# Six-axis collaborative robot arm with a coffee tool

**Who and why**
- Schools, labs, cafés and small shops order it from our catalogue.
- It stands on a counter beside people, moves light goods, and works a coffee machine with the tool supplied.
- We build 400 a year. Our trade is machining and bench assembly of small machines. We have no high-pressure casting machine, and nothing may need setting by feel.

**What it must do**
- Carry 3 kg, tool included, at the tool flange at full reach.
- Reach at least 550 mm from the base's vertical axis to the middle of the tool flange.
- Turn every joint at 150°/s or more, and through at least 270° in a free pose.
- Return to a taught point within ±0.2 mm.
- Carry an 8 oz paper cup with an 80 mm rim, and press the machine's buttons.

**Safety**
- Work beside people to ISO 10218-1 and ISO/TS 15066.
- Hold its load in any pose when power fails or the stop is pressed.
- Let a person move a joint by hand without power.

**Size and surroundings**
- At most 14 kg with the coffee tool, so that one person can carry it.
- Stand within a 160 mm circle on the counter, power socket included.
- IP54: steam, splashes and wiping.

**Must fit**
- Four M6 bolts on a 110 mm circle.
- Tool flange to ISO 9409-1-50-4-M6.
- Eight-pin M8 tool connector with 24 V, 1 A.
- 48 V DC from our separate control cabinet, 150 W on average.

**Service**
- A technician can exchange a whole joint on site with hand tools.

**Design reasoning**

## What 3 kg at full reach asks

With 246 mm from shoulder to elbow and 228 mm from elbow to wrist, the flange can stand 632 mm from the shoulder axis: 246 + 228 + √(117.5² + 105²). The payload alone then puts 3 × 9.81 × 0.632 = 18.6 N m on J2. The arm's own weight brings J2 to an estimated 48 N m, J3 to 25 and J4 to 7.3. J1 is vertical and only accelerates.

±0.2 mm at that lever is 0.3 mrad at the shoulder, so the gears must be almost free of backlash.

## Choosing the layout

| Question | Chosen | Alternative | Why it loses |
|---|---|---|---|
| Elbow | forearm beside the upper arm, axes 119.5 mm apart | both links in one plane | links of 39 mm radius starting 45 mm from the axis touch at 82° between them: ±98°, short of 270° |
| Gear | strain wave, 100:1 | planetary | 5 arcmin of backlash moves the flange 0.8 mm at 550 mm |
| Brake | pin between teeth | friction disc | disc and coil would share the 14 mm under the drive board with the encoder rings, so every joint grows longer |
| Link joint | spigot with radial screws | bolted flange | M4 heads are 7 mm wide and need a collar outside the barrel |
| Cup holder | open ring | powered gripper | adds mass, a drive and a cable for a cup that hangs by its rim |

Each joint is one T-shaped unit: a barrel with motor and gear, and a branch that plugs into its neighbour. Three sizes, 90, 78 and 68 mm across at the couplings, cover six axes.

## Torque at each axis

| Axis | Static need | Rated / peak | Speed | Motor × 100, before losses |
|---|---|---|---|---|
| J1 | none | 52 / 80 N m | 180°/s | 74 N m |
| J2 | 48 N m | 52 / 80 N m | 180°/s | 74 N m |
| J3 | 25 N m | 31 / 55 N m | 180°/s | 50 N m |
| J4 | 7.3 N m | 10 / 28 N m | 220°/s | 27 N m |
| J5 | 3.1 N m from the payload | 10 / 28 N m | 220°/s | 27 N m |
| J6 | only a load off its axis | 10 / 28 N m | 220°/s | 27 N m |

The gears, not the motors, set the continuous ratings. J2 has only 4 N m to spare at rest, and 32 N m up to its peak for acceleration. A crossed roller bearing, bought with each gear, takes the tilting moment. J1's sees J2's full 90 N m when the brake slips; its permitted moment must be had from the supplier and compared before release.

## A brake that spares the gear

A 6 mm bolt rises between four teeth on the motor shaft when current fails. A rigid stop would send the arm's momentum into the gear, so the toothed ring is clamped by a spring and can slip. With greased faces, 2 × 0.12 × 290 N × 13 mm gives 0.9 N m, or 90 N m at J1 and J2. That is above the 48 N m to be held and below the gear's repeated peak of 107 N m. Springs of 175 and 75 N give 55 and 23 N m on the smaller joints. The springs have fixed heights, so nobody sets them.

The price is a small drop: the motor can turn up to 90° before a tooth meets the bolt, which is 0.9° at the joint and 10 mm at the flange from J2 alone. J3 and J4 bring it to some 18 mm (0.0157 × (632 + 386 + 158) mm), and slipping adds to it. The client has yet to say whether this counts as holding; if not, the ring needs more teeth.

## Joining links without visible bolts

Each spigot sits in a socket, clocked by a 3 mm dowel. Cone-point M4 screws enter dimples that lie 0.2 mm nearer the shoulder, so tightening draws the faces together with an estimated 800 N per screw. On the largest coupling, ten screws × 800 N × 19.8 mm (section modulus over area of the contact ring) means that 158 N m opens the face, against 90 N m when the brake slips. The elbow size gives 107 N m against 55, and the wrist size 69 against the joint's peak of 28, since its brake slips at only 23. A rubber band covers the screws, and an O-ring seals the spigot.

## Pieces, materials and processes

| Pieces | Material | Process and what it asks |
|---|---|---|
| Base, six housings, two links | aluminium A356 | gravity die casting with sand cores, since the links and base widen just inside their openings; seats machined |
| Caps | PC-ABS | injection moulding; the barrel's swell gives draft |
| Output flanges, cable tubes, tool end, tool plate, pointer | aluminium 6061-T6 | turning |
| Rear plates, heat bridges | aluminium 6061-T6 | milling |
| Motor shafts, brake hubs | steel 42CrMo4 | turning; shaft journals ground |
| Toothed brake rings | steel C45 | laser cutting, hardening, grinding |
| Clamp rings | spring steel | laser cutting |
| Cup ring | aluminium 7075-T6 | laser cutting, tenon milled |
| Base cover | aluminium 5052-H32 | laser cutting |
| Bands / gaskets | EPDM / foam | pressing / laser cutting |
| Light ring / pause key | polycarbonate / silicone | moulding / pressing |
| Boards | FR4 | surface mounting |

Strength is not critical in the links. The upper arm's waist, 67 mm across with a 5 mm wall, has a section modulus of 14,000 mm³; even the full 90 N m gives 6.4 MPa, and 9.6 MPa where the forearm is thinnest, 56 mm across. A356 endures about 60 MPa in fatigue.

Motors, gears, bearings, solenoids, encoder parts, seals, connectors and labels are bought.

## Wires through turning joints

Two 48 V wires and a thin cable with the CAN pair and stop line run from board to board. They pass each joint through a hollow tube, where they twist. The lined bore is 7.5 mm at the wrist; the cable's plug measures 6.9 mm across its corners and passes whole. On the drive boards the power wires end in screw terminals. Lacing keeps the twist off the terminals.

Two magnetic rings sit one inside the other under each drive board: one on the motor for fine position, one on the output to tell which turn the motor is in.

## Serving coffee without a gripper

The ring's bore is 73 mm, so an 80 mm rim rests on it. Its mouth is 66.5 mm wide: it passes the cup low down, where the cup is narrower, then rises under the rim. A 120 mm pointer at right angles to the ring's bar presses the buttons. The tool weighs 0.39 kg with its screws, leaving 2.61 kg.

## Building and opening it

1. Shrink the stator into the warmed housing; fit shaft, rear plate and brake from behind.
2. Fit gear and output flange from the front, then the board, and run the joint in.
3. Stack base, joints, links and tool end upward. At each coupling, thread the wires while it is open, drive the screws, stretch on the band, then connect; only the tool end is plugged in before its coupling closes.
4. Stick the labels into the caps of J1 to J3, close the caps, calibrate, and screw on the tool.

To exchange a joint, open the caps, release the wires, roll back the bands and loosen the radial screws.

## Check against the brief

The second channel called for at the folded elbow is still missing from the model that follows, and holds up its release.

| Target | Verdict |
|---|---|
| 3 kg at full reach | not shown: J2's 48 of 52 N m leaves 8% on estimated weights. The parts must be weighed and the sum redone; above 52 N m, J2 needs a larger gear. Heating to be tested |
| Reach 550 mm | met: 640 mm, with the 113 mm side offset |
| 150°/s | met: 180°/s at the slowest joint |
| 270° | met: the elbow is 246 mm out and 40.5 mm in radius, so ±135° at J2 asks for an axis 246 mm × sin 45° + 40.5 mm = 214 mm up. It is 220.5 mm up, and the elbow meets the counter at about ±137°, provided that J3 turns along to hold the forearm clear. A base 70 mm lower would save 0.3 kg, but stop J2 at about ±116°. Met by the others, J3 with about ±162° |
| ±0.2 mm | to be tested; play at the flats of J2's cam alone moves the flange by about 0.1 mm in all when the load reverses |
| Cup and buttons | met for 80 mm rims; below 78 mm a cup needs its own ring |
| ISO 10218-1, ISO/TS 15066 | missed until the second channel described below is worked out; contact force is judged from motor current, and is to be tested |
| Hold without power | met by calculation at rest, save for the drop of some 18 mm, which is open; drop, clutch friction and catching at full speed to be tested |
| Move by hand | to be tested: remove a cap, press the solenoid's tail and turn the joint against its gear's friction. At J2 and J3 this lets the arm down, with up to 76 N at the flange (48 N m / 0.632 m), so a second person must hold it first, as a label inside the caps of J1 to J3 says. J4 and J5 can let their load down too, with up to 46 N (7.3 N m / 0.158 m) and 29 N (the payload's weight), but their caps have no label in the model yet and must get one. With the tail not pressed, J1 slips at about 140 N at the flange (90 N m / 0.64 m), plus gear friction |
| 14 kg | met: 12.65 kg |
| 160 mm circle | met: 144 mm, socket included |
| IP54 | to be tested |
| Mounting, flange, tool connector | met: four 6.6 mm holes on 110 mm; four M6 on 50 mm, with 63 and 31.5 mm pilots; eight-pole M8 socket for 1.5 A, fed with 24 V, 1 A |
| 48 V, 150 W average | voltage met; average power to be tested |
| Joint exchanged with hand tools | met; the lacing is cut and tied anew |
| Nothing set by feel | met: springs have fixed heights, encoder rings seat on shoulders, coupling screws get 0.8 N m |

Two hazards stay open. Folded past about 162°, the elbow brings the wrist against the shoulder. Joint ranges are held by the controller alone; no joint has a hard stop. Together these can crush a hand, and so can J4 when it swings the last joint against the upper arm, and J2 when it brings the elbow down on the counter. A second, independent channel must therefore watch joint angles and motor currents and stop the arm; the force left on a trapped hand has to be measured. To be worked out are where this channel gets angles and currents without relying on the drive boards' controllers, the limits that it holds for each joint, and how soon it opens the stop line.

design.py (build123d, millimetres) builds the pieces and their assembly, and ends with product, the parts list, where each made piece names the folder of its shop programs. Its other words: bodies: what moves as one, the first standing still; joins: how the copies of a body hold; joints: a tree, each at 0 in the pose drawn; stops: copies that meet at the end of a range; couples: gears, screws, belts and cables; cables: drawn only; order: each copy with the way it comes from, and how far; show: about six seconds of the product at work; stands: false if it is held, hung or bolted down; mounted: what a wall, door or bench holds; yearly: how many are made in a year; spec: the ratings, loads, sizes and flows of such a product; drives: what moves each axis; tools: tool points with their payload; tolerances: datums, sizes and fits that matter, by piece. Part 1 of 3:

FILE: design.py
"""Six-axis collaborative arm for 3 kg, with a passive tool for serving coffee."""

import math
from collections import defaultdict
from dataclasses import dataclass
from functools import cache
from itertools import accumulate

from build123d import *


def sin(degrees):
    return math.sin(math.radians(degrees))


def cos(degrees):
    return math.cos(math.radians(degrees))


def tan(degrees):
    return math.tan(math.radians(degrees))


# ---------------------------------------------------------------- axes and pose
SHOULDER_HEIGHT = 220.5  # J2 can turn the elbow by 135 degrees each way above the counter
UPPER_ARM = 246
FOREARM = 228
WRIST_OFFSET = 113  # J5 beside J1
FLANGE_REACH = 105  # J5 to the tool flange
BASE_TURN = 123.5  # where the base socket points
LEAN, FOLD, PITCH, SWING, ROLL = 20, 84, -2, 8, -1.5


# ---------------------------------------------------------------- the three joint sizes
@dataclass(frozen=True)
class Shaft:
    """A hollow motor shaft with its ball bearings and cable tube; radii, the bearings' preload in newtons, and the depth of the gear's seat in the housing."""

    name: str
    bearing: str
    journal: float
    bearing_r: float
    bearing_w: float
    race: float
    end: float
    flat: float
    nose: float
    bore: float
    seat: float
    collar: float
    tube_bearing: str
    tube: float
    way: float
    track: float
    pilot: float
    preload: float
    gear_z: float


@dataclass(frozen=True)
class Module:
    """One joint size. z runs from the housing's output face to the cap, x to the branch; radii, and the force of the clutch's spring in newtons."""

    name: str
    r: float
    length: float
    edge: float
    branch_x: float
    branch_z: float
    rim_z: float
    slant: float
    clock: float
    lug_circle: float
    cap_m: float
    locks: int
    gear: int
    gear_r: float
    gear_circle: float
    gear_screws: int
    cup: float
    cup_l: float
    race: float
    out_circle: float
    out_m: float
    stator: float
    rotor: float
    clutch: float
    shaft: Shaft


WIDE = Shaft("Large", "6804", journal=10, bearing_r=16, bearing_w=7, race=11.9, end=9, flat=8.5, nose=8, bore=6.75, seat=11.5, collar=13,
             tube_bearing="6701", tube=6, way=4.5, track=5.5, pilot=11, preload=150, gear_z=41.5)
SLIM = Shaft("Small", "6803", journal=8.5, bearing_r=13, bearing_w=5, race=9.95, end=7.5, flat=7, nose=6.5, bore=5.6, seat=9.75, collar=11,
             tube_bearing="6700", tube=5, way=4, track=4.75, pilot=9.5, preload=80, gear_z=36.5)
SHOULDER = Module("Shoulder", r=45, length=114, edge=5, branch_x=50, branch_z=56, rim_z=94, slant=10.5, clock=0, lug_circle=38.5, cap_m=3, locks=10,
                  gear=20, gear_r=35, gear_circle=31, gear_screws=12, cup=25.4, cup_l=29, race=24, out_circle=16, out_m=6,
                  stator=34.5, rotor=20.5, clutch=290, shaft=WIDE)
ELBOW = Module("Elbow", r=39, length=112.5, edge=5, branch_x=45, branch_z=52, rim_z=93.5, slant=10, clock=0, lug_circle=33.5, cap_m=2.5, locks=8,
               gear=17, gear_r=31, gear_circle=27.5, gear_screws=8, cup=21.6, cup_l=26.5, race=21, out_circle=15, out_m=5,
               stator=30, rotor=19, clutch=175, shaft=WIDE)
WRIST = Module("Wrist", r=34, length=117, edge=4, branch_x=39.5, branch_z=69, rim_z=90, slant=21.5, clock=-60, lug_circle=28.5, cap_m=2.5, locks=6,
               gear=14, gear_r=27.5, gear_circle=24.5, gear_screws=6, cup=17.8, cup_l=23.5, race=18, out_circle=12.5, out_m=4,
               stator=25, rotor=14.5, clutch=75, shaft=SLIM)
RATIO = 100
SWELL, BELLY_Z = 1.5, 56  # the barrels bulge
CROTCH = 3  # blend between barrel and branch

# ---------------------------------------------------------------- fits and threads
LEAD_IN = 0.5
SLIP = 0.02  # play on the radius of a pilot, taken off the shaft
BOND, TUBE_BOND = 0.025, 0.015  # glue lines
TIGHT, DOWEL_TIGHT, BEARING_TIGHT, SEAL_TIGHT = 0.02, 0.01, 0.005, 0.1  # interference on the radius
SHRINK = 0.04  # a stator's: half of it is left when the housing is at 80 C
PITCHES = {2: 0.4, 2.5: 0.45, 3: 0.5, 4: 0.7, 5: 0.8, 6: 1, 8: 1.25}
CLEAR = {2: 2.4, 2.5: 2.9, 3: 3.4, 4: 4.5, 5: 5.5, 6: 6.6}
HEADS = {2: 3.8, 2.5: 4.5, 3: 5.5, 4: 7, 5: 8.5, 6: 10}
KEYS = {2: 1.5, 2.5: 2, 3: 2.5, 4: 3, 5: 4, 6: 5}
POINT = 140  # carbide drills
CLIP_T, CLIP_DEEP, CLIP_W = 1, 0.4, 2.5  # retaining rings
CLIP_GROOVE = 1.1  # the width that DIN 471 gives a ring 1 thick
FLAT_PLAY, FLAT_BAND = 0.02, 0.01  # at each flat that drives a cam: the play taken off the shaft, and how closely the flat is held

# ---------------------------------------------------------------- coupling: spigot in socket, wedged home by radial cone-point screws under a band
GAP = 9  # from a housing's face to the shoulder of what it drives
BRIGHT_RIM = 1.1
BAND_W, BAND_T, BAND_SEAT, BAND_STRETCH = 7.6, 1.5, 8.2, 0.02
SPIGOT_IN, SPIGOT_WALL, SPIGOT_L, SOCKET_L = 7, 6, 7.5, 7.7
SPIGOT_CORD, SOCKET_CHAMFER = 1, 1.4  # an O-ring fills the socket's chamfer
LOCK_M, LOCK_L, LOCK_TIP, LOCK_Z = 4, 6, 1, 3.8
DIMPLE_D, DIMPLE_PILOT, DRAW = 4.2, (1.6, 2), 0.2  # each dimple lies by DRAW nearer the shoulder than its screw, whose cone so draws the faces together
DOWEL_D, DOWEL_L, DOWEL_OUT, DOWEL_DEEP, DOWEL_MOUTH = 3, 6, 3, 3.5, 3.6

# ---------------------------------------------------------------- output end of a joint, from the housing's face
FLOOR_Z = SOCKET_L - GAP
FRONT_IN, DISC_Z, DISC_PLAY = 3, 3.5, 0.3  # housing's mouth and output flange
LAND_Z, SEAL_END, SEAL_STOP = 1.1, 4, 0.8  # a lip seal in the housing runs on the flange's land
HUB_Z, PILOT_END = 4, 6.3
BEARING_Z, GEAR_HEADS_Z, ROLLER_Z, ROLLER = 4.3, 7, 9.6, 2.2  # crossed roller bearing
NOSE_Z, NOSE_SEAL_Z, NOSE_SEAL_W = 7, 8, 3  # the motor shaft's nose runs in a seal in the bearing's inner ring
GEAR_M, GEAR_GRIP, GEAR_THREAD = 3, 5.5, 6.3
OUT_SCREWS, OUT_SCREW_L, OUT_THREAD = 8, 12, 8.2
LIP_SEAL, GEAR_CORD, TUBE_STEP = 2.5, 1, 0.25

# ---------------------------------------------------------------- gear and motor, from the gear's seat
CAM_SEAT_Z, RING_Z, GEAR_PILOT_Z, FLAT_END = -10, -7, -5, -0.5
LIP_Z, JOURNAL_Z, WALL_Z = 0.8, 2, 9  # bulkhead
COIL_Z, STACK_Z, STACK_L, STATOR_L, COIL_IN = 9.7, 14, 13, 22, 1.5
PLATE_PILOT_Z, SEAT_Z, PLATE_Z, REAR_Z, SPRING_Z, BOSS_Z = 32, 34, 39, 36.5, 37.7, 29.5  # rear plate
BEARING_LIP = 1.5
ROOM_IN, LUG_BLEND, LUG_THREAD = 3, 8.5, 6.5
WINDOW_W, WINDOW_WALL = 30, 3  # cable window to the branch, and the wall that it leaves round the stator
WINDOWS = {SHOULDER: (68, 88), ELBOW: (65, 85), WRIST: (72, 89)}  # its sill and lintel, from the housing's face
PLATE_M, PLATE_SCREW_L, PLATE_THREAD, PLATE_SCREWS = 2.5, 10, 6, (75, 195, 315)
PLATE_PLAY, LEAD_SLOT_W, LEAD_SLOT_IN, SLOT_R, BUS_SLOT_W, BUS_SLOT_Y = 0.3, 6.5, 6, 25.5, 11, 9.5

# ---------------------------------------------------------------- brake, encoders and board, from the rear plate's top
HUB_START, HUB_R, HUB_COLLAR, HUB_END, SHAFT_END, TUBE_BEARING_W = 0.5, 11, 8.5, 10, 6, 4
CLUTCH_SPRING_Z, CLAMP_Z, STAR_Z, STAR_T, CLUTCH_R, CLUTCH_PLAY = 2.3, 4, 5, 2, 15, 0.15
TEETH, TOOTH_R, TOOTH_W, TOOTH_ROOT = 4, 23.7, 7, 17
PIN_CIRCLE, PIN_D, PIN_L, PIN_NECK, PIN_STROKE, PIN_CLEAR, PIN_TAIL = 25, 6, 9, 2, 2.2, 0.3, 0.8
SOLENOID_AT, SOLENOID_SIZE, SOLENOID_Z, PLUNGER_R, PLUNGER_Z = 165, (10, 11, 17), 7.5, 2, (10, 21)
GUIDE_D, GUIDE_DEEP, POST_R = 8, 4.5, 24.3  # the pin's guide stands in the rear plate; what is fixed keeps outside POST_R
FOOT_SCREW, FOOT_T, FOOT_M, FOOT_EDGE = (25.2, 8.2), 2, 2, 2.4
TRACK_Z, MOTOR_TRACK, OUTPUT_TRACK, RING_T, CARRIER_T = 12.5, (17, 19.5), 14.6, 2, 1.2
COLLET_R, COLLET_L, COLLET_M, COLLET_AT = 7.5, 4, 2, 215  # the output ring's hub and its set screw
READ_HEADS = {"motor": ("Motor read head", 4, 18.25, 135), "output": ("Encoder read head", 5, 11.25, 345)}  # piece, width, radius, angle
READ_HEAD_T = 1
PILLAR_L, PILLAR_M, PILLAR_CIRCLE, PILLARS = 14, 2.5, 26.5, (92, 212, 332)
BOARD_R, BOARD_T, BOARD_HOLE, BOARD_FLAT, BOARD_NOTCH, BOARD_PLAY = 29.5, 1.6, 8, 27.1, 6.2, 0.6
RISER, BUS_RISER, BUS_FLAT = 28.2, 27.6, 24.5  # leads pass the board's flats at these radii
BUS_AT, MOTOR_AT = 38, 282
SINK_R, SINK_W, SINK_HEAD, SINK_CHANNEL, SINK_SCREW, PAD_T = (20.2, 28.4), 13, 7.6, (26.2, 6), (26.3, 8.8), 1  # heat bridge
PLUGS = {"Bus": (5.5, 4.2, 6), "Motor": (10, 5, 7.5), "Pair": (6, 4, 6), "Signal": (6, 4, 6), "Port": (6, 4, 6)}  # width, depth, mated height
SOCKETS = {"motor": ("Motor", 19.3, MOTOR_AT), "brake": ("Pair", 14.5, SOLENOID_AT), "lamp": ("Signal", 18.5, 135)}  # kind, radius, angle
# the bus comes to a screw terminal and a small lying socket, side by side; radius and angle of their mouths, and the way that these face
PORTS = {"tube": (15, 95, 180), "branch": (20, BUS_AT, 0)}
TERMINAL, TERMINAL_Y, TERMINAL_PITCH, ENTRY_Z, LINK_Y, LINK_Z = (7.3, 7.5, 8.5), -2.9, 3.5, 4.5, 4, 3
TIE_CORD, TIE_LOOP, TIE_X, TIE_HIGH, TIE_HOLE, BUSH_BORE = 0.8, 6.3, 2.6, 6.2, 1.4, 2.6  # strain reliefs
BOARD_Z = PLATE_Z + PILLAR_L

# ---------------------------------------------------------------- caps
CAP_WALL, CAP_TOP, CAP_DISC, CAP_GROOVE, CAP_SINK = 2.2, 2.8, 0.72, (2.2, 1), 0.4
HEAD_SUNK, BOSS_FOOT, CAP_START = 4.5, 0.8, 68
GASKET_T, GASKET_GAP, GASKET_W, GASKET_IN = 1.5, 1, 2, 0.2
DRAFT = 1
LAMP_LENGTH, LAMP_FLOOR, LAMP_RIM = 124, 115.5, 1.6
KEY_R, LENS_T = 19, 2
KEY_SUNK, KEY_T, KEY_PLAY = 0.6, 1.5, 0.1
KEY_FLANGE, KEY_FLANGE_T, KEY_BEAD, SKIRT_LIFT = 21, 1.2, 0.55, 1.5
LENS_CORD, LENS_GROOVE, LENS_SKIRT, DETENT = 2, (2.7, 1.6), 2.9, (1.8, 0.15)  # the O-ring that seals and holds the light ring
PRY_NOTCH, PRY_GROOVE, PRY_AT = (5, 1.7), (0.8, 0.8), 180  # width and depth of the cap's notch, and of the ring's groove behind it
LAMP_BOARD_R, LAMP_SCREWS, LAMP_CIRCLE, LAMP_WINDOW, LAMP_SOCKET = 25.5, (0, 180), 10, (9, 7), (20.5, 90)
SWITCH = (6, 6, 4.3)
LABEL = (24, 32, 0.2)  # under the cap's top, clear of the leads

# ---------------------------------------------------------------- base
BASE_R, BASE_SKIRT, BASE_NECK, BASE_BLENDS = 64.5, 17, 76, (45, 25)
BASE_H = SHOULDER_HEIGHT - SHOULDER.branch_z - GAP
BOLT_CIRCLE, BOLT_M, POCKET_D, POCKET_Z = 55, 6, 14, 12  # four M6 bolts on a 110 mm circle
LIP_CIRCLE, LIP_D, LIP_HEIGHT = 60, 6, 23  # each pocket's feather edge is cut back
BASE_WALL, LEDGE_R, LEDGE_Z, POCKET_BOSS = 6, 37, 14, 11.5
COVER_R, COVER_T, COVER_RECESS, COVER_CIRCLE, COVER_M, COVER_THREAD = 47, 2, 4.5, 43, 3, 7
REBATE_R = 40  # for the cover's gasket, inside its screws
INLET_Z, INLET_X, INLET_M, INLET_PITCH, INLET_FACE, INLET_WALL = 32, 55.5, 20, 1.5, 25, 9

# ---------------------------------------------------------------- upper arm and forearm
UPPER_L = UPPER_ARM - SHOULDER.branch_x - ELBOW.branch_x
WAIST_R, WAIST_Z, CUFF = 33.5, 87, 11
LINK_WALL, LINK_FLOOR = 5, 15
ELBOW_OUT = SHOULDER.branch_x + SHOULDER.branch_z - ELBOW.branch_z + WRIST.branch_z + GAP + WRIST.branch_x - WRIST_OFFSET
FOREARM_END = FOREARM - WRIST.branch_x
# sections round the elbow and down the forearm: inner (x, z), outer (x, z), width
FOREARM_ROWS = [
    ((39, 0), (-39, 0), 78), ((39, -7), (-38.8, -12), 78), ((39.2, -14), (-37, -29), 77.5), ((39.6, -20), (-30, -49), 76),
    ((40.5, -24), (-15.5, -67), 72), ((42.5, -26), (7, -78.5), 68), ((47.5, -27), (32, -82.5), 63), ((60, -27.5), (60, -84), 59),
    ((90, -29), (90, -85), 56), ((122, -29.5), (122, -86.5), 57), ((150, -28), (150, -89), 61), ((168, -25.5), (168, -91.5), 66),
    ((178, -24.8), (178, -92.2), 67.4),
]

# ---------------------------------------------------------------- tool end, from its shoulder; ISO 9409-1-50-4-M6
TOOL_END_L = FLANGE_REACH - WRIST.branch_z - GAP
TOOL_BODY_L, ISO_R, ISO_CIRCLE, ISO_M, ISO_THREAD = 21, 31.5, 25, 6, 8.5
ISO_RECESS, ISO_RECESS_L, ISO_DOWEL, ISO_DOWEL_L = 15.75, 6.2, 6, 6.5
TOOL_LEDGE, TOOL_LEDGE_R, TOOL_FLOOR = 16.4, 15, 19
TOOL_BOARD_CIRCLE, TOOL_BOARD_SCREWS, TOOL_BOARD_M, TOOL_BOARD_THREAD = 17.9, (90, 215, 315), 2, 4
BUTTONS, BUTTON_Z, BUTTON_M, BUTTON_PITCH, BEZEL_D, BUTTON_SEAT = (-9, -81), 10, 12, 0.75, 15, 31.8
PORT_AT, PORT_Z, PORT_M, PORT_PITCH, PORT_FACE = 180, 13, 8, 0.5, 11  # M8 socket
TOOL_SOCKET_R, TOOL_LOOP = 9, 16  # the sockets face the open end, and their leads rise so far over the board
TOOL_SOCKETS = {"free": ("Pair", BUTTONS[0]), "point": ("Pair", BUTTONS[1]), "port": ("Port", PORT_AT)}

# ---------------------------------------------------------------- coffee tool
PLATE_R, PLATE_T, PLATE_FLAT, PLATE_PILOT, PLATE_SINK, PLATE_BORE = 37.5, 20, 33, 4, 6.5, 10.5
STUD_M, STUD_THREAD = 8, 15
DIAMOND_L, DIAMOND_LAND, DIAMOND_RELIEF, DIAMOND_PLAY = 5, 1.8, 30, 0.005  # the locating pin's shank and head are each so long
BAR_W, BAR_T, TENON_L, RELIEF_D = 24, 10, 8, 3
SLOT = (BAR_T + 0.1, BAR_W + 0.1)
TENON_M, TENON_SPREAD, TENON_THREAD, TENON_SINK, TENON_BORE = 4, 6, 10, 4.5, 8
CUP_CENTRE, CUP_R, CUP_WALL, CUP_OPEN, CUP_EDGE = 105, 40, 3.5, 15, 0.5  # from the plate's face; for the 8 oz paper cup with an 80 mm rim
POINTER_D, POINTER_L, POINTER_CONE, POINTER_TIP = 19, 120, 29, 3
STUD_L, STUD_RELIEF = 13, (6.2, 2.5)

ON_FLOOR = (Align.CENTER, Align.CENTER, Align.MIN)
HANGING = (Align.CENTER, Align.CENTER, Align.MAX)


# ================================================================ shared features
def polar(r, angle, z=0):
    return Vector(r * cos(angle), r * sin(angle), z)


def spaced(count, start=0):
    return [start + 360 * k / count for k in range(count)]


def circle_of(r, angles, z=0, flip=False):
    """Places on a circle, each with its x outward and its z up, or down if flipped."""
    return [Rot(0, 0, a) * Pos(r, 0, z) * Rot(180 * flip, 0, 0) for a in angles]


def radial(r, angles, z=0):
    """Places round a cylinder, each with its z outward."""
    return [Rot(0, 0, a) * Pos(r, 0, z) * Rot(0, 90, 0) for a in angles]


def broken(points):
    """An outline of (r, z) corners; a third number chamfers that corner."""
    out = []
    for before, here, after in zip(points[-1:] + points[:-1], points, points[1:] + points[:1]):
        if len(here) == 2:
            out.append(here)
            continue
        for other in (before, after):
            share = here[2] / math.dist(here[:2], other[:2])
            out.append((here[0] + (other[0] - here[0]) * share, here[1] + (other[1] - here[1]) * share))
    return out


def section(points):
    """The half section of a round piece."""
    with BuildSketch(Plane.XZ) as sketch:
        Polygon(*broken(points), align=None)
    return sketch.sketch


def turned(points):
    with BuildPart() as part:
        revolve(section(points))
    return part.part


def ring(inner, outer, z0, z1):
    return turned([(inner, z0), (outer, z0), (outer, z1), (inner, z1)])


def tap_drill(m):
    return round(m - PITCHES[m], 2)


def drill_depth(m, thread):
    """A blind hole is drilled past its thread."""
    return round(thread + 3.2 * PITCHES[m], 1)


def drilled(d, depth):
    return turned([(0, 0), (d / 2, 0), (d / 2, -depth), (0, -depth - d / 2 / tan(POINT / 2))])


def tapped(m, thread):
    """A blind tapped hole, down from z = 0."""
    core, deep = tap_drill(m) / 2, drill_depth(m, thread)
    return turned([(0, 0), (m / 2, 0), (m / 2, -thread), (core, -thread), (core, -deep), (0, -deep - core / tan(POINT / 2))])


def spigot_r(j):
    return j.r - SPIGOT_IN


def hollow_r(j):
    return spigot_r(j) - SPIGOT_WALL


def lock_places(j, r, z=LOCK_Z):
    return radial(r, spaced(j.locks, 180 / j.locks), z)


def dimples(j):
    return lock_places(j, spigot_r(j) - SLIP, LOCK_Z - DRAW)


def countersink(d):
    return turned([(0, 0), (d / 2, 0), (0, -d / 2)])


def dowel_place(j, z):
    return Pos(SPIGOT_WALL / 2 - spigot_r(j), 0, z)


def spigot(j):
    """The male half of a coupling, standing on its shoulder."""
    with BuildPart() as part:
        revolve(section([(0, 0), (spigot_r(j) - SLIP, 0), (spigot_r(j) - SLIP, SPIGOT_L, LEAD_IN), (0, SPIGOT_L)]))
        with Locations(dimples(j)):
            add([countersink(DIMPLE_D), drilled(*DIMPLE_PILOT)], mode=Mode.SUBTRACT)
        with Locations(dowel_place(j, SPIGOT_L)):
            add([countersink(DOWEL_MOUTH), drilled(DOWEL_D + 2 * SLIP, DOWEL_OUT + 2)], mode=Mode.SUBTRACT)
    return part.part


def socket_cut(j):
    """What is taken out for the female half: bore, tapped holes and dowel hole."""
    with BuildPart() as cut:
        revolve(section([(0, 0), (spigot_r(j) + SOCKET_CHAMFER, 0), (spigot_r(j), SOCKET_CHAMFER), (spigot_r(j), SOCKET_L), (0, SOCKET_L)]))
        with Locations(lock_places(j, j.r)):
            Cylinder(LOCK_M / 2, SPIGOT_IN + 1, align=HANGING)
        with Locations(dowel_place(j, SOCKET_L) * Rot(180, 0, 0)):
            add(drilled(DOWEL_D - 2 * DOWEL_TIGHT, DOWEL_DEEP))
    return cut.part


def cuff(j):
    """The end of a link, with the seat of its band."""
    return turned([(0, 0), (j.r - BAND_T, 0, 0.3), (j.r - BAND_T, BAND_SEAT), (j.r, BAND_SEAT), (j.r, CUFF), (0, CUFF)])


# ================================================================ housings
def barrel_r(j, z):
    return j.r + SWELL * (1 - (z / BELLY_Z - 1) ** 2)


def barrel(j, z0, z1, edge=0, wall=0):
    """Half section of a barrel, with a round edge at its top."""
    with BuildSketch(Plane.XZ) as sketch:
        with BuildLine():
            side = ThreePointArc(*[(barrel_r(j, z) - wall, z) for z in (z0, (z0 + z1) / 2, z1)])
            Polyline(side @ 1, (0, z1), (0, z0), side @ 0)
        make_face()
        if edge:
            fillet(sketch.vertices().group_by(Axis.Y)[-1].sort_by(Axis.X)[-1], edge)
    return sketch.sketch


def branch(j):
    return Location(Plane((j.branch_x, 0, j.branch_z), x_dir=(0, 0, 1), z_dir=(1, 0, 0)))


def rim(j, lift=0):
    """The slanted plane between housing and cap."""
    return Plane((0, 0, j.rim_z), x_dir=(cos(j.slant), 0, sin(j.slant)), z_dir=(-sin(j.slant), 0, cos(j.slant))).offset(lift)


def room_r(j):
    return j.r - ROOM_IN


def front_r(j):
    return j.r - FRONT_IN


def gear_seat(j):
    return Pos(0, 0, j.shaft.gear_z)


def rear_frame(j):
    """The gear's seat, turned as the lugs."""
    return gear_seat(j) * Rot(0, 0, j.clock)


def lug_r(j):
    return j.cap_m + 0.6


def lugs(j):
    """The middle of the spot face on each of the three lugs that carry the cap."""
    spots = [polar(j.lug_circle, a) for a in spaced(3, j.clock)]
    return [Vector(p.X, p.Y, round(j.rim_z + (p.X - lug_r(j)) * tan(j.slant) - 1.5, 1)) for p in spots]


def plate_screws(j, z):
    return circle_of(j.lug_circle - 0.5, PLATE_SCREWS, z)


def gear_screws(j, z):
    return circle_of(j.gear_circle, spaced(j.gear_screws), z, flip=True)


def lobed(j, inset=0):
    """The room behind the motor: a circle with three lugs blended into it."""
    outer, reach = room_r(j) - inset, room_r(j) - LUG_BLEND
    half = math.degrees(math.acos((reach**2 + j.lug_circle**2 - (LUG_BLEND + lug_r(j)) ** 2) / (2 * reach * j.lug_circle)))
    with BuildSketch() as sketch:
        with BuildLine():
            for at in spaced(3):
                tip, centres = polar(j.lug_circle, at), [polar(reach, at + way * half) for way in (-1, 1)]
                roots = [tip + (c - tip).normalized() * (lug_r(j) + inset) for c in centres]
                RadiusArc(polar(outer, at - half), roots[0], inset - LUG_BLEND)
                ThreePointArc(roots[0], polar(j.lug_circle - lug_r(j) - inset, at), roots[1])
                RadiusArc(roots[1], polar(outer, at + half), inset - LUG_BLEND)
                ThreePointArc(polar(outer, at + half), polar(outer, at + 60), polar(outer, at + 120 - half))
        make_face()
    return sketch.sketch


@cache
def housing_skin(j):
    with BuildPart() as skin:
        revolve(barrel(j, 0, j.length))
        add(Rot(0, 0, 180) * skin.part, mode=Mode.REPLACE)
        with BuildSketch(Plane(branch(j))):
            Circle(j.r)
        extrude(amount=-j.branch_x)
        fillet([e for e in skin.edges() if e.geom_type == GeomType.BSPLINE], CROTCH)
    return skin.part


def branch_hollow(j):
    """The cored room in the branch, and its window into the room behind the motor."""
    sill, lintel = WINDOWS[j]
    with BuildPart() as hollow:
        with BuildSketch(Plane(branch(j)).offset(SPIGOT_L)):
            Circle(hollow_r(j))
        extrude(amount=-j.branch_x)
        Cylinder(j.r - 1, j.length, align=ON_FLOOR, mode=Mode.SUBTRACT)
        with BuildSketch(Plane.YZ.offset(j.r + 1)):
            with Locations((0, (sill + lintel) / 2)):
                RectangleRounded(WINDOW_W, lintel - sill, 6)
        extrude(amount=-j.r / 2)
        Cylinder(j.stator + WINDOW_WALL, j.shaft.gear_z + SEAT_Z + 1.5, align=ON_FLOOR, mode=Mode.SUBTRACT)
    return hollow.part


def housing_bores(j):
    """Seal seat and front room; then gear seat, bulkhead, bearing seat and stator seat."""
    s, room = j.shaft, front_r(j) - SEAL_STOP
    seats = [(room, GEAR_PILOT_Z), (j.gear_r, GEAR_PILOT_Z, LEAD_IN), (j.gear_r, 0), (j.cup + 0.6, 0), (j.cup + 0.6, LIP_Z),
             (s.bearing_r - BEARING_LIP, LIP_Z), (s.bearing_r - BEARING_LIP, JOURNAL_Z), (s.bearing_r, JOURNAL_Z), (s.bearing_r, WALL_Z, LEAD_IN),
             (j.stator - 1, WALL_Z), (j.stator - 1, STACK_Z), (j.stator, STACK_Z), (j.stator, SEAT_Z - 0.3), (j.stator + 0.3, SEAT_Z), (0, SEAT_Z)]
    return [(0, 0), (front_r(j) + LEAD_IN, 0), (front_r(j), LEAD_IN), (front_r(j), SEAL_END), (room, SEAL_END), *((r, s.gear_z + z, *edge) for r, z, *edge in seats)]


@cache
def housing(j):
    with BuildPart() as part:
        add(housing_skin(j))
        split(bisect_by=rim(j, -GASKET_GAP), keep=Keep.BOTTOM)
        with Locations(branch(j)):
            add(spigot(j))
        revolve(section(housing_bores(j)), mode=Mode.SUBTRACT)
        extrude(rear_frame(j) * Pos(0, 0, SEAT_Z) * lobed(j), j.length, mode=Mode.SUBTRACT)
        add(branch_hollow(j), mode=Mode.SUBTRACT)
        with Locations(gear_screws(j, j.shaft.gear_z)):
            add(tapped(GEAR_M, GEAR_THREAD), mode=Mode.SUBTRACT)
        with Locations([rear_frame(j) * seat for seat in plate_screws(j, SEAT_Z)]):
            add(tapped(PLATE_M, PLATE_THREAD), mode=Mode.SUBTRACT)
        with Locations(lugs(j)):
            Cylinder(lug_r(j) + 0.1, 10, align=ON_FLOOR, mode=Mode.SUBTRACT)
            add(tapped(j.cap_m, LUG_THREAD), mode=Mode.SUBTRACT)
    return part.part


def make_shoulder_housing():
    return housing(SHOULDER)


def make_elbow_housing():
    return housing(ELBOW)


def make_wrist_housing():
    return housing(WRIST)


# ================================================================ caps, gaskets and bands
def cap_screw(j, lug, highest):
    """Length of a cap's screw, and the height of its seat, which lies no higher than given."""
    grip = LUG_THREAD - 1.5
    length = max(n for n in (10, 12, 14, 16, 20, 25, 30, 35, 40, 45) if lug.Z - grip + n <= highest + 0.6)
    return length, min(lug.Z - grip + length, highest)


def pocket_r(j):
    return HEADS[j.cap_m] / 2 + 0.3


def cap_room(j, top):
    """The inside of a cap, which its mould's core forms."""
    with BuildPart() as room:
        revolve(barrel(j, CAP_START, top, j.edge - CAP_WALL, CAP_WALL))
    return room.part


def cap_bosses(j, top):
    """Three tapered bosses, each tied to the wall by a web."""
    with BuildPart() as bosses:
        for lug, angle in zip(lugs(j), spaced(3, j.clock)):
            with BuildSketch(Plane.XY.offset(top) * Location(Rot(0, 0, angle))) as web:
                with Locations((j.lug_circle + 4, 0)):
                    Rectangle(8, 3.6)
            extrude(amount=lug.Z - top, taper=DRAFT)
        split(bisect_by=rim(j, BOSS_FOOT), keep=Keep.TOP)
        for lug in lugs(j):
            with Locations(lug):
                add(turned([(0, 0), (lug_r(j) - 0.2, 0), (pocket_r(j) + 1.3, top - lug.Z), (0, top - lug.Z)]))
        revolve(barrel(j, CAP_START, top + 1, j.edge - 1, 1), mode=Mode.INTERSECT)
    return bosses.part


def cap_holes(j, highest, top):
    """Each screw's tapered hole, and the pocket of its head."""
    holes, pockets = [], []
    for lug in lugs(j):
        seat, r = cap_screw(j, lug, highest)[1], CLEAR[j.cap_m] / 2
        holes.append(Pos(lug) * turned([(0, 0), (r + (seat - lug.Z) * tan(DRAFT / 2), 0), (r, seat - lug.Z), (0, seat - lug.Z)]))
        pockets.append(Pos(lug.X, lug.Y, seat) * turned([(0, 0), (pocket_r(j), 0), (pocket_r(j) + (top - seat) * tan(DRAFT), top - seat), (0, top - seat)]))
    return holes, pockets


@cache
def cap(j):
    top, disc = j.length, CAP_DISC * j.r
    wide, deep = CAP_GROOVE
    with BuildPart() as part:
        revolve(barrel(j, CAP_START, top, j.edge))
        revolve(section([(0, top), (disc + wide, top), (disc + wide - deep, top - deep), (disc + 0.4, top - deep), (disc, top - CAP_SINK), (0, top - CAP_SINK)]), mode=Mode.SUBTRACT)
        add(cap_room(j, top - CAP_TOP), mode=Mode.SUBTRACT)
        split(bisect_by=rim(j), keep=Keep.TOP)
        add(cap_bosses(j, top - CAP_TOP + 0.5))
        for cut in cap_holes(j, top - HEAD_SUNK, top + 1):
            add(cut, mode=Mode.SUBTRACT)
    return part.part


def make_shoulder_cap():
    return cap(SHOULDER)


def make_elbow_cap():
    return cap(ELBOW)


def make_wrist_cap():
    return cap(WRIST)


LENS_R = round(barrel_r(WRIST, LAMP_LENGTH) - LAMP_RIM, 1)
LENS_SEAL_Z, LENS_SEAL_R = LAMP_FLOOR + 4.5, LENS_R - LENS_GROOVE[1]
LENS_SEAL_BORE = round(2 * LENS_SEAL_R)
LAMP_HEADS = LAMP_FLOOR - 2.5
LAMP_BOARD_TOP = LAMP_FLOOR + BOARD_T


def lamp_socket(z):
    return circle_of(LAMP_SOCKET[0], LAMP_SOCKET[1:], z, flip=True)[0]


def lamp_screws(z):
    return circle_of(LAMP_CIRCLE, LAMP_SCREWS, z)


def lamp_pilot():
    """The cored hole for a thread-forming screw."""
    return turned([(0, 0), (0.9, 0), (0.85, -6), (0, -6)])


def detent_outline():
    wide, deep = DETENT
    return [(LENS_R, LENS_SEAL_Z + wide / 2), (LENS_R + deep, LENS_SEAL_Z + wide / 6), (LENS_R + deep, LENS_SEAL_Z - wide / 6), (LENS_R, LENS_SEAL_Z - wide / 2)]


@cache
def moulded_lamp_cap():
    """The last cap: a tray in its top takes the lamp board, the key and the light ring."""
    j, top, under = WRIST, LAMP_LENGTH, LAMP_FLOOR - CAP_WALL
    with BuildPart() as part:
        revolve(barrel(j, CAP_START, top, 1))
        revolve(section([(0, top), (LENS_R + 0.4, top), (LENS_R + 0.04, top - 1), (LENS_R - 0.04, LAMP_FLOOR), (0, LAMP_FLOOR)]), mode=Mode.SUBTRACT)
        with BuildSketch(Plane(circle_of(LENS_R, [PRY_AT], top - PRY_NOTCH[1])[0])):
            Rectangle(4 * LAMP_RIM, PRY_NOTCH[0])
        extrude(amount=PRY_NOTCH[1], taper=-5 * DRAFT, mode=Mode.SUBTRACT)
        add(cap_room(j, under), mode=Mode.SUBTRACT)
        split(bisect_by=rim(j), keep=Keep.TOP)
        add(cap_bosses(j, under + 0.5))
        for cut in cap_holes(j, LAMP_HEADS, LAMP_FLOOR + 0.1):
            add(cut, mode=Mode.SUBTRACT)
        with Locations(lamp_screws(LAMP_FLOOR)):
            add(turned([(0, -1), (2.5, -1), (2.4, -7.5), (0, -7.5)]))
            add(lamp_pilot(), mode=Mode.SUBTRACT)
        with BuildSketch(Plane(lamp_socket(LAMP_FLOOR))):
            RectangleRounded(LAMP_WINDOW[1], LAMP_WINDOW[0], 1)
        extrude(amount=CAP_WALL, taper=DRAFT, mode=Mode.SUBTRACT)
    return part.part


@cache
def make_lamp_cap():
    """The detent for the light ring is turned after moulding."""
    with BuildPart() as part:
        add(moulded_lamp_cap())
        (_, high), *_, (_, low) = detent_outline()
        revolve(section([(LENS_R - 1, high), *detent_outline(), (LENS_R - 1, low)]), mode=Mode.SUBTRACT)
    return part.part


PRY_Z = LAMP_LENGTH - PRY_NOTCH[1]


def light_ring_outline():
    top, inner, wall, skirt = LAMP_LENGTH, KEY_R + 0.2, LENS_R - 0.2, LAMP_BOARD_TOP + SKIRT_LIFT
    (low, high), (wide, deep) = (LENS_SEAL_Z + way * LENS_GROOVE[0] / 2 for way in (-1, 1)), PRY_GROOVE
    return [(inner, top, KEY_SUNK), (wall - 0.05, top, 0.3), (wall, PRY_Z + wide), (wall - deep, PRY_Z + wide), (wall - deep, PRY_Z), (wall, PRY_Z),
            (wall, high), (LENS_SEAL_R, high), (LENS_SEAL_R, low), (wall, low), (wall, LAMP_FLOOR, LEAD_IN),
            (LENS_R - LENS_SKIRT + 0.2, LAMP_FLOOR), (LENS_R - LENS_SKIRT, top - LENS_T), (inner + 1.6, top - LENS_T), (inner + 1.5, skirt), (inner + 0.05, skirt, 0.4)]


@cache
def make_light_ring():
    """Goes into the cap by hand until its greased O-ring drops into the detent; a blade through the cap's notch lifts it by its groove, off the cap's screws."""
    with BuildPart() as part:
        revolve(section(light_ring_outline()))
    return part.part


KEY_TOP = LAMP_LENGTH - KEY_SUNK


def cap_key_outline():
    """A bead round the key seals in the light ring, which traps its flange."""
    foot, bead, nub = LAMP_BOARD_TOP, LAMP_BOARD_TOP + SKIRT_LIFT + 1.5, LAMP_BOARD_TOP + SWITCH[2] + KEY_PLAY
    return [(0, KEY_TOP), (KEY_R - 0.1, KEY_TOP, 0.6), (KEY_R, bead + 1), (KEY_R + KEY_BEAD, bead + 0.2), (KEY_R + KEY_BEAD, bead - 0.2), (KEY_R, bead - 1),
            (KEY_R, foot + KEY_FLANGE_T), (KEY_FLANGE, foot + KEY_FLANGE_T), (KEY_FLANGE, foot), (KEY_R - 1.2, foot),
            (KEY_R - 1.4, KEY_TOP - KEY_T), (2.2, KEY_TOP - KEY_T), (2, nub), (0, nub)]


@cache
def make_cap_key():
    """A silicone dome over the pause switch."""
    with BuildPart() as part:
        revolve(section(cap_key_outline()))
    return part.part


def oval(j, inset):
    """The rim of a barrel, in its own plane, as four arcs."""
    def reach(angle):
        r = j.r
        for _ in range(4):
            r = barrel_r(j, j.rim_z + r * cos(angle) * tan(j.slant))
        return ((r - inset) * cos(angle) / cos(j.slant), (r - inset) * sin(angle))

    with BuildSketch() as sketch:
        with BuildLine():
            for middle in spaced(4):
                ThreePointArc(reach(middle - 45), reach(middle), reach(middle + 45))
        make_face()
    return sketch.sketch


@cache
def gasket(j):
    with BuildPart() as part:
        extrude(oval(j, GASKET_IN) - oval(j, GASKET_IN + GASKET_W), GASKET_T)
    return part.part


def make_shoulder_gasket():
    return gasket(SHOULDER)


def make_elbow_gasket():
    return gasket(ELBOW)


def make_wrist_gasket():
    return gasket(WRIST)


def band_outline(j):
    seat = math.floor(10 * (j.r - BAND_T) * (1 - BAND_STRETCH)) / 10
    return [(seat, 0), (j.r, 0, 0.3), (j.r, BAND_W, 0.3), (seat, BAND_W)]


@cache
def band(j):
    with BuildPart() as part:
        revolve(section(band_outline(j)))
    return part.part


def make_shoulder_band():
    return band(SHOULDER)


def make_elbow_band():
    return band(ELBOW)


def make_wrist_band():
    return band(WRIST)


# ================================================================ inside a joint
def land_r(j):
    return front_r(j) - LIP_SEAL


def flange_outline(j):
    s, disc, seat, bore = j.shaft, front_r(j) - DISC_PLAY, j.r - BAND_T, j.shaft.tube + TUBE_BOND
    return [(spigot_r(j), -GAP, LEAD_IN), (j.r, -GAP, 0.3), (j.r, BRIGHT_RIM - GAP), (seat, BRIGHT_RIM - GAP), (seat, -0.3), (disc, -0.3),
            (disc, LAND_Z), (land_r(j), LAND_Z), (land_r(j), DISC_Z, LEAD_IN), (j.race - 0.5, DISC_Z), (j.race - 0.5, HUB_Z), (s.pilot - SLIP, HUB_Z), (s.pilot - SLIP, PILOT_END, 0.3),
            (bore, PILOT_END, 0.3), (bore, 0), (s.way, 0), (s.way, FLOOR_Z, 0.8), (spigot_r(j), FLOOR_Z)]


OUT_ANGLES = spaced(OUT_SCREWS, 180 / OUT_SCREWS)


@cache
def flange(j):
    """Output flange: screwed to the bearing's inner ring, it takes the spigot of the next link."""
    with BuildPart() as part:
        revolve(section(flange_outline(j)))
        with Locations((0, 0, -GAP)):
            add(socket_cut(j), mode=Mode.SUBTRACT)
        with PolarLocations(j.out_circle, OUT_SCREWS, OUT_ANGLES[0]):
            Hole(CLEAR[j.out_m] / 2)
    return part.part


def make_shoulder_flange():
    return flange(SHOULDER)


def make_elbow_flange():
    return flange(ELBOW)


def make_wrist_flange():
    return flange(WRIST)


def tube_stations(s):
    """Where the rear journal and the encoder ring's seat begin, and where the tube ends."""
    plate = s.gear_z + PLATE_Z
    return plate + SHAFT_END - 0.5, plate + TRACK_Z - RING_T, plate + TRACK_Z + COLLET_L


def tube_outline(s):
    (rear, seat, end), body, journal = tube_stations(s), s.tube + TUBE_STEP, s.tube - BEARING_TIGHT
    return [(s.way, 0), (s.tube, 0, 0.2), (s.tube, PILOT_END), (body, PILOT_END), (body, rear), (journal, rear), (journal, seat), (s.track, seat), (s.track, end, 0.2), (s.way, end, 0.3)]


@cache
def cable_tube(s):
    """Keeps the wires off the motor shaft, and carries the output encoder's ring just behind its rear bearing, out of which it slides with the flange."""
    with BuildPart() as part:
        revolve(section(tube_outline(s)))
    return part.part


def make_large_cable_tube():
    return cable_tube(WIDE)


def make_small_cable_tube():
    return cable_tube(SLIM)


def clip_groove(r, z):
    """The groove of a retaining ring, from z upward, on the way up an outline."""
    return [(r, z), (r - CLIP_DEEP, z), (r - CLIP_DEEP, z + CLIP_GROOVE), (r, z + CLIP_GROOVE)]


CAM_GROOVE_Z, CLUTCH_GROOVE_Z = RING_Z - CLIP_GROOVE, CLUTCH_SPRING_Z - CLIP_T  # the cam has end room; the clutch's spring holds its ring against the groove's wall


def flat_r(s):
    return s.flat - FLAT_PLAY


def hub_seat_r(s):
    return s.end - BEARING_TIGHT + TIGHT


def shaft_outline(s):
    nose, front, rear, end, journal = NOSE_Z - s.gear_z, JOURNAL_Z + s.bearing_w, REAR_Z - s.bearing_w, PLATE_Z + SHAFT_END, s.journal + BEARING_TIGHT
    return [(s.bore, nose, 0.2), (s.nose, nose, LEAD_IN), (s.nose, CAM_SEAT_Z), (s.end, CAM_SEAT_Z, LEAD_IN), *clip_groove(s.end, CAM_GROOVE_Z), (s.end, LIP_Z),
            (journal, LIP_Z, LEAD_IN), (journal, front), (s.seat, front), (s.seat, STACK_Z - 2.5),
            (s.collar, STACK_Z - 2.5, 0.3), (s.collar, STACK_Z - 0.5), (s.seat, STACK_Z - 0.5), (s.seat, rear, 0.3), (journal, rear),
            (journal, PLATE_Z + HUB_START, 0.3), (hub_seat_r(s), PLATE_Z + HUB_START), (hub_seat_r(s), end, 0.3), (s.bore, end, LEAD_IN)]


@cache
def motor_shaft(s):
    """Its nose reaches through the gear's cup into a seal, so that no grease gets into the bore."""
    with BuildPart() as part:
        revolve(section(shaft_outline(s)))
        with Locations((0, flat_r(s) + 2, CAM_SEAT_Z), (0, -flat_r(s) - 2, CAM_SEAT_Z)):  # two flats drive the wave generator
            Box(2 * s.end, 4, FLAT_END - CAM_SEAT_Z, align=ON_FLOOR, mode=Mode.SUBTRACT)
    return part.part


def make_large_motor_shaft():
    return motor_shaft(WIDE)


def make_small_motor_shaft():
    return motor_shaft(SLIM)


def pair_of(screw, z, angle=0):
    """Two screws, one to each side of a radius."""
    return [Rot(0, 0, angle) * Pos(screw[0], side * screw[1], z) for side in (-1, 1)]


def foot_screws(z):
    """Those of the solenoid, then those of the heat bridge."""
    return pair_of(FOOT_SCREW, z, SOLENOID_AT) + pair_of(SINK_SCREW, z, MOTOR_AT)


def pillars(z):
    return circle_of(PILLAR_CIRCLE, PILLARS, z)


def plate_bores(j):
    s = j.shaft
    return [(0, BOSS_Z), (s.bearing_r + 0.3, BOSS_Z), (s.bearing_r, BOSS_Z + 0.3), (s.bearing_r, SPRING_Z), (s.bearing_r - 2.5, SPRING_Z), (s.bearing_r - 2.5, PLATE_Z), (0, PLATE_Z)]


def plate_boss_r(j):
    return min(j.shaft.bearing_r + 3, j.rotor + 1)


def plate_slots(j):
    """One for the motor's leads, and one for the bus where the branch lies in front of the plate."""
    ways = [(Rot(0, 0, MOTOR_AT) * Pos(min(j.stator - LEAD_SLOT_IN, SLOT_R), 0), LEAD_SLOT_W)]
    if j.branch_z < j.shaft.gear_z + STACK_Z + STACK_L:
        ways.append((Pos(SLOT_R, BUS_SLOT_Y), BUS_SLOT_W))
    return [end * Pos(12, 0) * SlotOverall(24, wide) for end, wide in ways]


@cache
def rear_plate(j):
    """Carries the rear bearing, the brake's solenoid, the heat bridge and the board."""
    slots = plate_slots(j)
    with BuildPart() as part:
        extrude(Pos(0, 0, SEAT_Z) * lobed(j, PLATE_PLAY), PLATE_Z - SEAT_Z)
        revolve(section([(0, BOSS_Z), (plate_boss_r(j), BOSS_Z), (plate_boss_r(j), PLATE_PILOT_Z), (j.stator - SLIP, PLATE_PILOT_Z, 0.3), (j.stator - SLIP, SEAT_Z), (0, SEAT_Z)]))
        revolve(section(plate_bores(j)), mode=Mode.SUBTRACT)
        for slot in slots:
            extrude(Pos(0, 0, PLATE_Z) * slot, PLATE_PILOT_Z - PLATE_Z, mode=Mode.SUBTRACT)
        for seats, d in ((plate_screws(j, PLATE_Z), CLEAR[PLATE_M]), (pillars(PLATE_Z), PILLAR_M), (foot_screws(PLATE_Z), FOOT_M), (circle_of(PIN_CIRCLE, [SOLENOID_AT], PLATE_Z), GUIDE_D)):
            with Locations(seats):
                Hole(d / 2)
    return part.part


def make_shoulder_rear_plate():
    return rear_plate(SHOULDER)


def make_elbow_rear_plate():
    return rear_plate(ELBOW)


def make_wrist_rear_plate():
    return rear_plate(WRIST)


def hub_outline(s):
    bore, face = s.end - BEARING_TIGHT, STAR_Z + STAR_T
    return [(bore, HUB_START, 0.3), (HUB_R, HUB_START, 0.2), *clip_groove(HUB_R, CLUTCH_GROOVE_Z), (HUB_R, face), (CLUTCH_R, face), (CLUTCH_R, HUB_COLLAR),
            (HUB_R, HUB_COLLAR), (HUB_R, HUB_END, 0.2), (bore, HUB_END, 0.3)]


@cache
def brake_hub(s):
    """The toothed ring is pressed against its collar, and slips there before the gear is overloaded; its bore also holds the cable tube's bearing."""
    with BuildPart() as part:
        revolve(section(hub_outline(s)))
    return part.part


def make_large_brake_hub():
    return brake_hub(WIDE)


def make_small_brake_hub():
    return brake_hub(SLIM)


def star_outline():
    with BuildSketch() as sketch:
        with PolarLocations(TOOTH_R, TEETH):
            Rectangle(TOOTH_R, TOOTH_W)
        Circle(TOOTH_R, mode=Mode.INTERSECT)
        Circle(TOOTH_ROOT)
        fillet([v for v in sketch.vertices() if abs(Vector(v.X, v.Y).length - TOOTH_ROOT) < 0.01 and abs(v.Y) > 0.01], 2)
        Circle(HUB_R + CLUTCH_PLAY, mode=Mode.SUBTRACT)
    return sketch.sketch


@cache
def make_brake_ring():
    """The solenoid's pin rises between its teeth."""
    with BuildPart() as part:
        extrude(star_outline(), STAR_T)
    return part.part


@cache
def make_clamp_ring():
    """Spreads the force of the clutch's spring over the toothed ring."""
    with BuildPart() as part:
        with BuildSketch():
            Circle(CLUTCH_R)
            Circle(HUB_R + CLUTCH_PLAY, mode=Mode.SUBTRACT)
        extrude(amount=STAR_Z - CLAMP_Z)
    return part.part


SINK_TOP, SINK_FOOT = PILLAR_L - PAD_T, 2 * (SINK_SCREW[1] + FOOT_EDGE)


def slab(x0, x1, wide):
    """A rectangle between two radii."""
    with BuildSketch() as sketch:
        with Locations(((x0 + x1) / 2, 0)):
            Rectangle(x1 - x0, wide)
    return sketch.sketch


def lead_channel():
    with BuildSketch() as sketch:
        with Locations((SINK_CHANNEL[0] + SINK_W / 2, 0)):
            RectangleRounded(SINK_W, SINK_CHANNEL[1], 2)
    return sketch.sketch


@cache
def make_heat_bridge():
    """Leads the heat of the board's switches into the rear plate, and keeps the motor's leads off the brake's teeth."""
    inner, outer = SINK_R
    with BuildPart() as part:
        extrude(slab(POST_R, outer, SINK_FOOT), FOOT_T)
        extrude(slab(POST_R, outer, SINK_W), SINK_TOP)
        extrude(Pos(0, 0, SINK_HEAD) * slab(inner, outer, SINK_W), SINK_TOP - SINK_HEAD)
        extrude(lead_channel(), SINK_TOP, mode=Mode.SUBTRACT)
        with Locations(pair_of(SINK_SCREW, FOOT_T)):
            Hole(CLEAR[FOOT_M] / 2, FOOT_T)
    return part.part


# ================================================================ boards
def port(name):
    """The mouth of a bus terminal on the board, with its x toward the wires."""
    r, angle, facing = PORTS[name]
    return Rot(0, 0, angle) * Pos(r, 0) * Rot(0, 0, facing)


@cache
def make_drive_board():
    deep, wide, _ = (size + 2 * BOARD_PLAY for size in SOLENOID_SIZE)
    with BuildPart() as part:
        with BuildSketch():
            Circle(BOARD_R)
            for angle, flat in ((BUS_AT, BUS_FLAT), (MOTOR_AT, BOARD_FLAT)):
                with PolarLocations(flat + 5, 1, angle):
                    Rectangle(10, 2 * BOARD_R, mode=Mode.SUBTRACT)
            with PolarLocations(PIN_CIRCLE, 1, SOLENOID_AT):
                RectangleRounded(deep, wide, 1, mode=Mode.SUBTRACT)
            with PolarLocations(WRIST.lug_circle, 3):
                Circle(BOARD_NOTCH, mode=Mode.SUBTRACT)
            Circle(BOARD_HOLE, mode=Mode.SUBTRACT)
            with Locations([port(name) * seat for name in PORTS for seat in pair_of((TIE_X, TIE_LOOP), 0)]):
                Circle(TIE_HOLE / 2, mode=Mode.SUBTRACT)
            with Locations(pillars(0)):
                Circle(PILLAR_M / 2 + 0.1, mode=Mode.SUBTRACT)
        extrude(amount=BOARD_T)
    return part.part


TOOL_BOARD_R = hollow_r(WRIST) - 0.3

@cache
def make_tool_board():
    with BuildPart() as part:
        with BuildSketch():
            Circle(TOOL_BOARD_R)
            with Locations(circle_of(TOOL_BOARD_CIRCLE, TOOL_BOARD_SCREWS)):
                Circle(1.1, mode=Mode.SUBTRACT)
        extrude(amount=BOARD_T)
    return part.part


@cache
def make_lamp_board():
    with BuildPart() as part:
        with BuildSketch():
            Circle(LAMP_BOARD_R)
            with Locations(lamp_screws(0)):
                Circle(1.2, mode=Mode.SUBTRACT)
        extrude(amount=BOARD_T)
    return part.part


# ================================================================ base and links
def base_r(z):
    """The cone of the base at that height."""
    return BASE_R - (BASE_R - SHOULDER.r) * (z - BASE_SKIRT) / (BASE_NECK - BASE_SKIRT)


def inlet_place():
    return radial(INLET_X, [0], INLET_Z)[0]


def base_skin():
    with BuildPart() as skin:
        with BuildSketch(Plane.XZ) as sketch:
            Polygon((0, 0), (BASE_R, 0), (BASE_R, BASE_SKIRT), (SHOULDER.r, BASE_NECK), (SHOULDER.r, BASE_H), (0, BASE_H), align=None)
            for z, blend in zip((BASE_SKIRT, BASE_NECK), BASE_BLENDS):
                fillet(sketch.vertices().filter_by(lambda v: abs(v.Y - z) < 0.01), blend)
        revolve()
    return skin.part


def base_room():
    """The cored inside of the base, between the bosses of its bolt pockets and its socket."""
    neck = BASE_H - 8
    with BuildPart() as room:
        with BuildSketch(Plane.XZ) as sketch:
            Polygon((0, 0), (LEDGE_R, 0), (LEDGE_R, LEDGE_Z), (base_r(LEDGE_Z + 6) - BASE_WALL, LEDGE_Z + 6), (SHOULDER.r - BASE_WALL, BASE_NECK), (SHOULDER.r - BASE_WALL, neck - 3),
                    (hollow_r(SHOULDER), neck + 2), (hollow_r(SHOULDER), BASE_H + SPIGOT_L), (0, BASE_H + SPIGOT_L), align=None)
            fillet(sketch.vertices().filter_by(lambda v: LEDGE_Z - 1 < v.Y < BASE_H), 3)
        revolve()
        with PolarLocations(BOLT_CIRCLE, 4, 45):
            Cylinder(POCKET_BOSS, BASE_H, align=ON_FLOOR, mode=Mode.SUBTRACT)
        with Locations(inlet_place() * Pos(0, 0, -INLET_WALL)):
            Cylinder(INLET_FACE / 2 + 3, 2 * INLET_WALL, align=ON_FLOOR, mode=Mode.SUBTRACT)
    return room.part


@cache
def make_base():
    with BuildPart() as part:
        add(base_skin())
        with Locations((0, 0, BASE_H)):
            add(spigot(SHOULDER))
        add(base_room(), mode=Mode.SUBTRACT)
        Cylinder(COVER_R + 0.5, COVER_RECESS, align=ON_FLOOR, mode=Mode.SUBTRACT)
        Cylinder(REBATE_R, COVER_RECESS + GASKET_GAP, align=ON_FLOOR, mode=Mode.SUBTRACT)
        with Locations(circle_of(BOLT_CIRCLE, spaced(4, 45), POCKET_Z)):
            Cylinder(POCKET_D / 2, BASE_H, align=ON_FLOOR, mode=Mode.SUBTRACT)
            Hole(CLEAR[BOLT_M] / 2)
        with Locations(circle_of(LIP_CIRCLE, spaced(4, 45), LIP_HEIGHT)):
            Cylinder(LIP_D / 2, BASE_H, align=ON_FLOOR, mode=Mode.SUBTRACT)
        with Locations(circle_of(COVER_CIRCLE, spaced(4), COVER_RECESS, flip=True)):
            add(tapped(COVER_M, COVER_THREAD), mode=Mode.SUBTRACT)
        with Locations(inlet_place()):
            Cylinder(INLET_FACE / 2, 12, align=ON_FLOOR, mode=Mode.SUBTRACT)
            Cylinder(INLET_M / 2, INLET_WALL + 2, align=HANGING, mode=Mode.SUBTRACT)
    return part.part


@cache
def make_base_cover():
    with BuildPart() as part:
        Cylinder(COVER_R, COVER_T, align=ON_FLOOR)
        with PolarLocations(COVER_CIRCLE, 4):
            Hole(CLEAR[COVER_M] / 2)
    return part.part


@cache
def make_base_gasket():
    with BuildPart() as part:
        with BuildSketch():
            Circle(REBATE_R - GASKET_IN)
            Circle(REBATE_R - GASKET_IN - GASKET_W, mode=Mode.SUBTRACT)
        extrude(amount=GASKET_T)
    return part.part


UPPER_TOP = Pos(0, 0, UPPER_L) * Rot(180, 0, 0)


def waisted():
    """The upper arm between its cuffs."""
    with BuildSketch(Plane.XZ) as sketch:
        with BuildLine():
            side = ThreePointArc((SHOULDER.r, CUFF), (WAIST_R, WAIST_Z), (ELBOW.r, UPPER_L - CUFF))
            Polyline(side @ 1, (0, UPPER_L - CUFF), (0, CUFF), side @ 0)
        make_face()
    return sketch.sketch


def upper_room():
    """The core of the upper arm, which narrows under the two sockets."""
    low, high = hollow_r(SHOULDER), hollow_r(ELBOW)
    with BuildSketch(Plane.XZ) as sketch:
        with BuildLine():
            side = ThreePointArc((low + 5.3, LINK_FLOOR + 5), (WAIST_R - LINK_WALL, WAIST_Z), (high + 6.2, UPPER_L - LINK_FLOOR - 5))
            Polyline(side @ 1, (high, UPPER_L - LINK_FLOOR), (high, UPPER_L), (0, UPPER_L), (0, 0), (low, 0), (low, LINK_FLOOR), side @ 0)
        make_face()
        fillet(sketch.vertices().filter_by(lambda v: 0 < v.Y < UPPER_L), 3)
    return sketch.sketch


@cache
def make_upper_arm():
    with BuildPart() as part:
        revolve(waisted())
        for j, end in ((SHOULDER, Pos()), (ELBOW, UPPER_TOP)):
            with Locations(end):
                add(cuff(j))
                add(socket_cut(j), mode=Mode.SUBTRACT)
        revolve(upper_room(), mode=Mode.SUBTRACT)
    return part.part


WRIST_END = Location(Plane((FOREARM_END, 0, -ELBOW_OUT), x_dir=(0, 0, -1), z_dir=(-1, 0, 0)))


def forearm_section(inner, outer, width, wall):
    inner, outer = Vector(inner[0], 0, inner[1]), Vector(outer[0], 0, outer[1])
    a, b = (inner - outer).length / 2 - wall, width / 2 - wall
    with BuildSketch(Plane((inner + outer) / 2, x_dir=inner - outer, z_dir=Vector(0, 1, 0).cross(inner - outer))) as sketch:
        with BuildLine():
            for side in (1, -1):
                points = [Vector(side * a * cos(t), side * b * sin(t)) for t in spaced(16)[:9]]
                add(Edge.make_spline(points, [Vector(0, way * side * b * math.pi / 8) for way in (1, -1)], parameters=list(range(9)), scale=False))
        make_face()
    return sketch.sketch


@cache
def forearm_body(wall=0):
    """The forearm's outside; with a wall, its core, which narrows toward the two couplings."""
    rows = FOREARM_ROWS[1:-1] if wall else FOREARM_ROWS
    walls = [wall * k for k in (1.8, 1.1, *[1] * (len(rows) - 3), 1.6)]
    with BuildPart() as body:
        loft([forearm_section(*row, thick) for row, thick in zip(rows, walls)])
    return body.part


@cache
def forearm_room():
    with BuildPart() as room:
        add(forearm_body(LINK_WALL))
        with Locations((0, 0, SPIGOT_L)):
            Cylinder(hollow_r(ELBOW), SPIGOT_L + CUFF + 2, align=HANGING)
        with Locations(WRIST_END):
            Cylinder(hollow_r(WRIST), 2 * CUFF, align=ON_FLOOR)
    return room.part


@cache
def make_forearm():
    with BuildPart() as part:
        add(forearm_body())
        add(spigot(ELBOW))
        with Locations(WRIST_END):
            add(cuff(WRIST))
            add(socket_cut(WRIST), mode=Mode.SUBTRACT)
        add(forearm_room(), mode=Mode.SUBTRACT)
    return part.part


# ================================================================ tool end and coffee tool
def tool_end_outline():
    """Outside and flange face, forward of the shoulder."""
    return [(0, 0), (WRIST.r, 0, 0.3), (WRIST.r, TOOL_BODY_L, 1.2), (ISO_R - SLIP, TOOL_BODY_L), (ISO_R - SLIP, TOOL_END_L, LEAD_IN),
            (ISO_RECESS, TOOL_END_L, LEAD_IN), (ISO_RECESS, TOOL_END_L - ISO_RECESS_L), (0, TOOL_END_L - ISO_RECESS_L)]


def tool_end_room():
    r = hollow_r(WRIST)
    return [(0, -SPIGOT_L), (r, -SPIGOT_L), (r, TOOL_LEDGE), (TOOL_LEDGE_R, TOOL_LEDGE), (TOOL_LEDGE_R, TOOL_FLOOR), (0, TOOL_FLOOR)]


TOOL_BOARD = Pos(0, 0, TOOL_LEDGE) * Rot(180, 0, 0)
BUTTON_SEATS = radial(BUTTON_SEAT, [-a for a in BUTTONS], BUTTON_Z)
PORT_SEATS = radial(BUTTON_SEAT, [PORT_AT], PORT_Z)
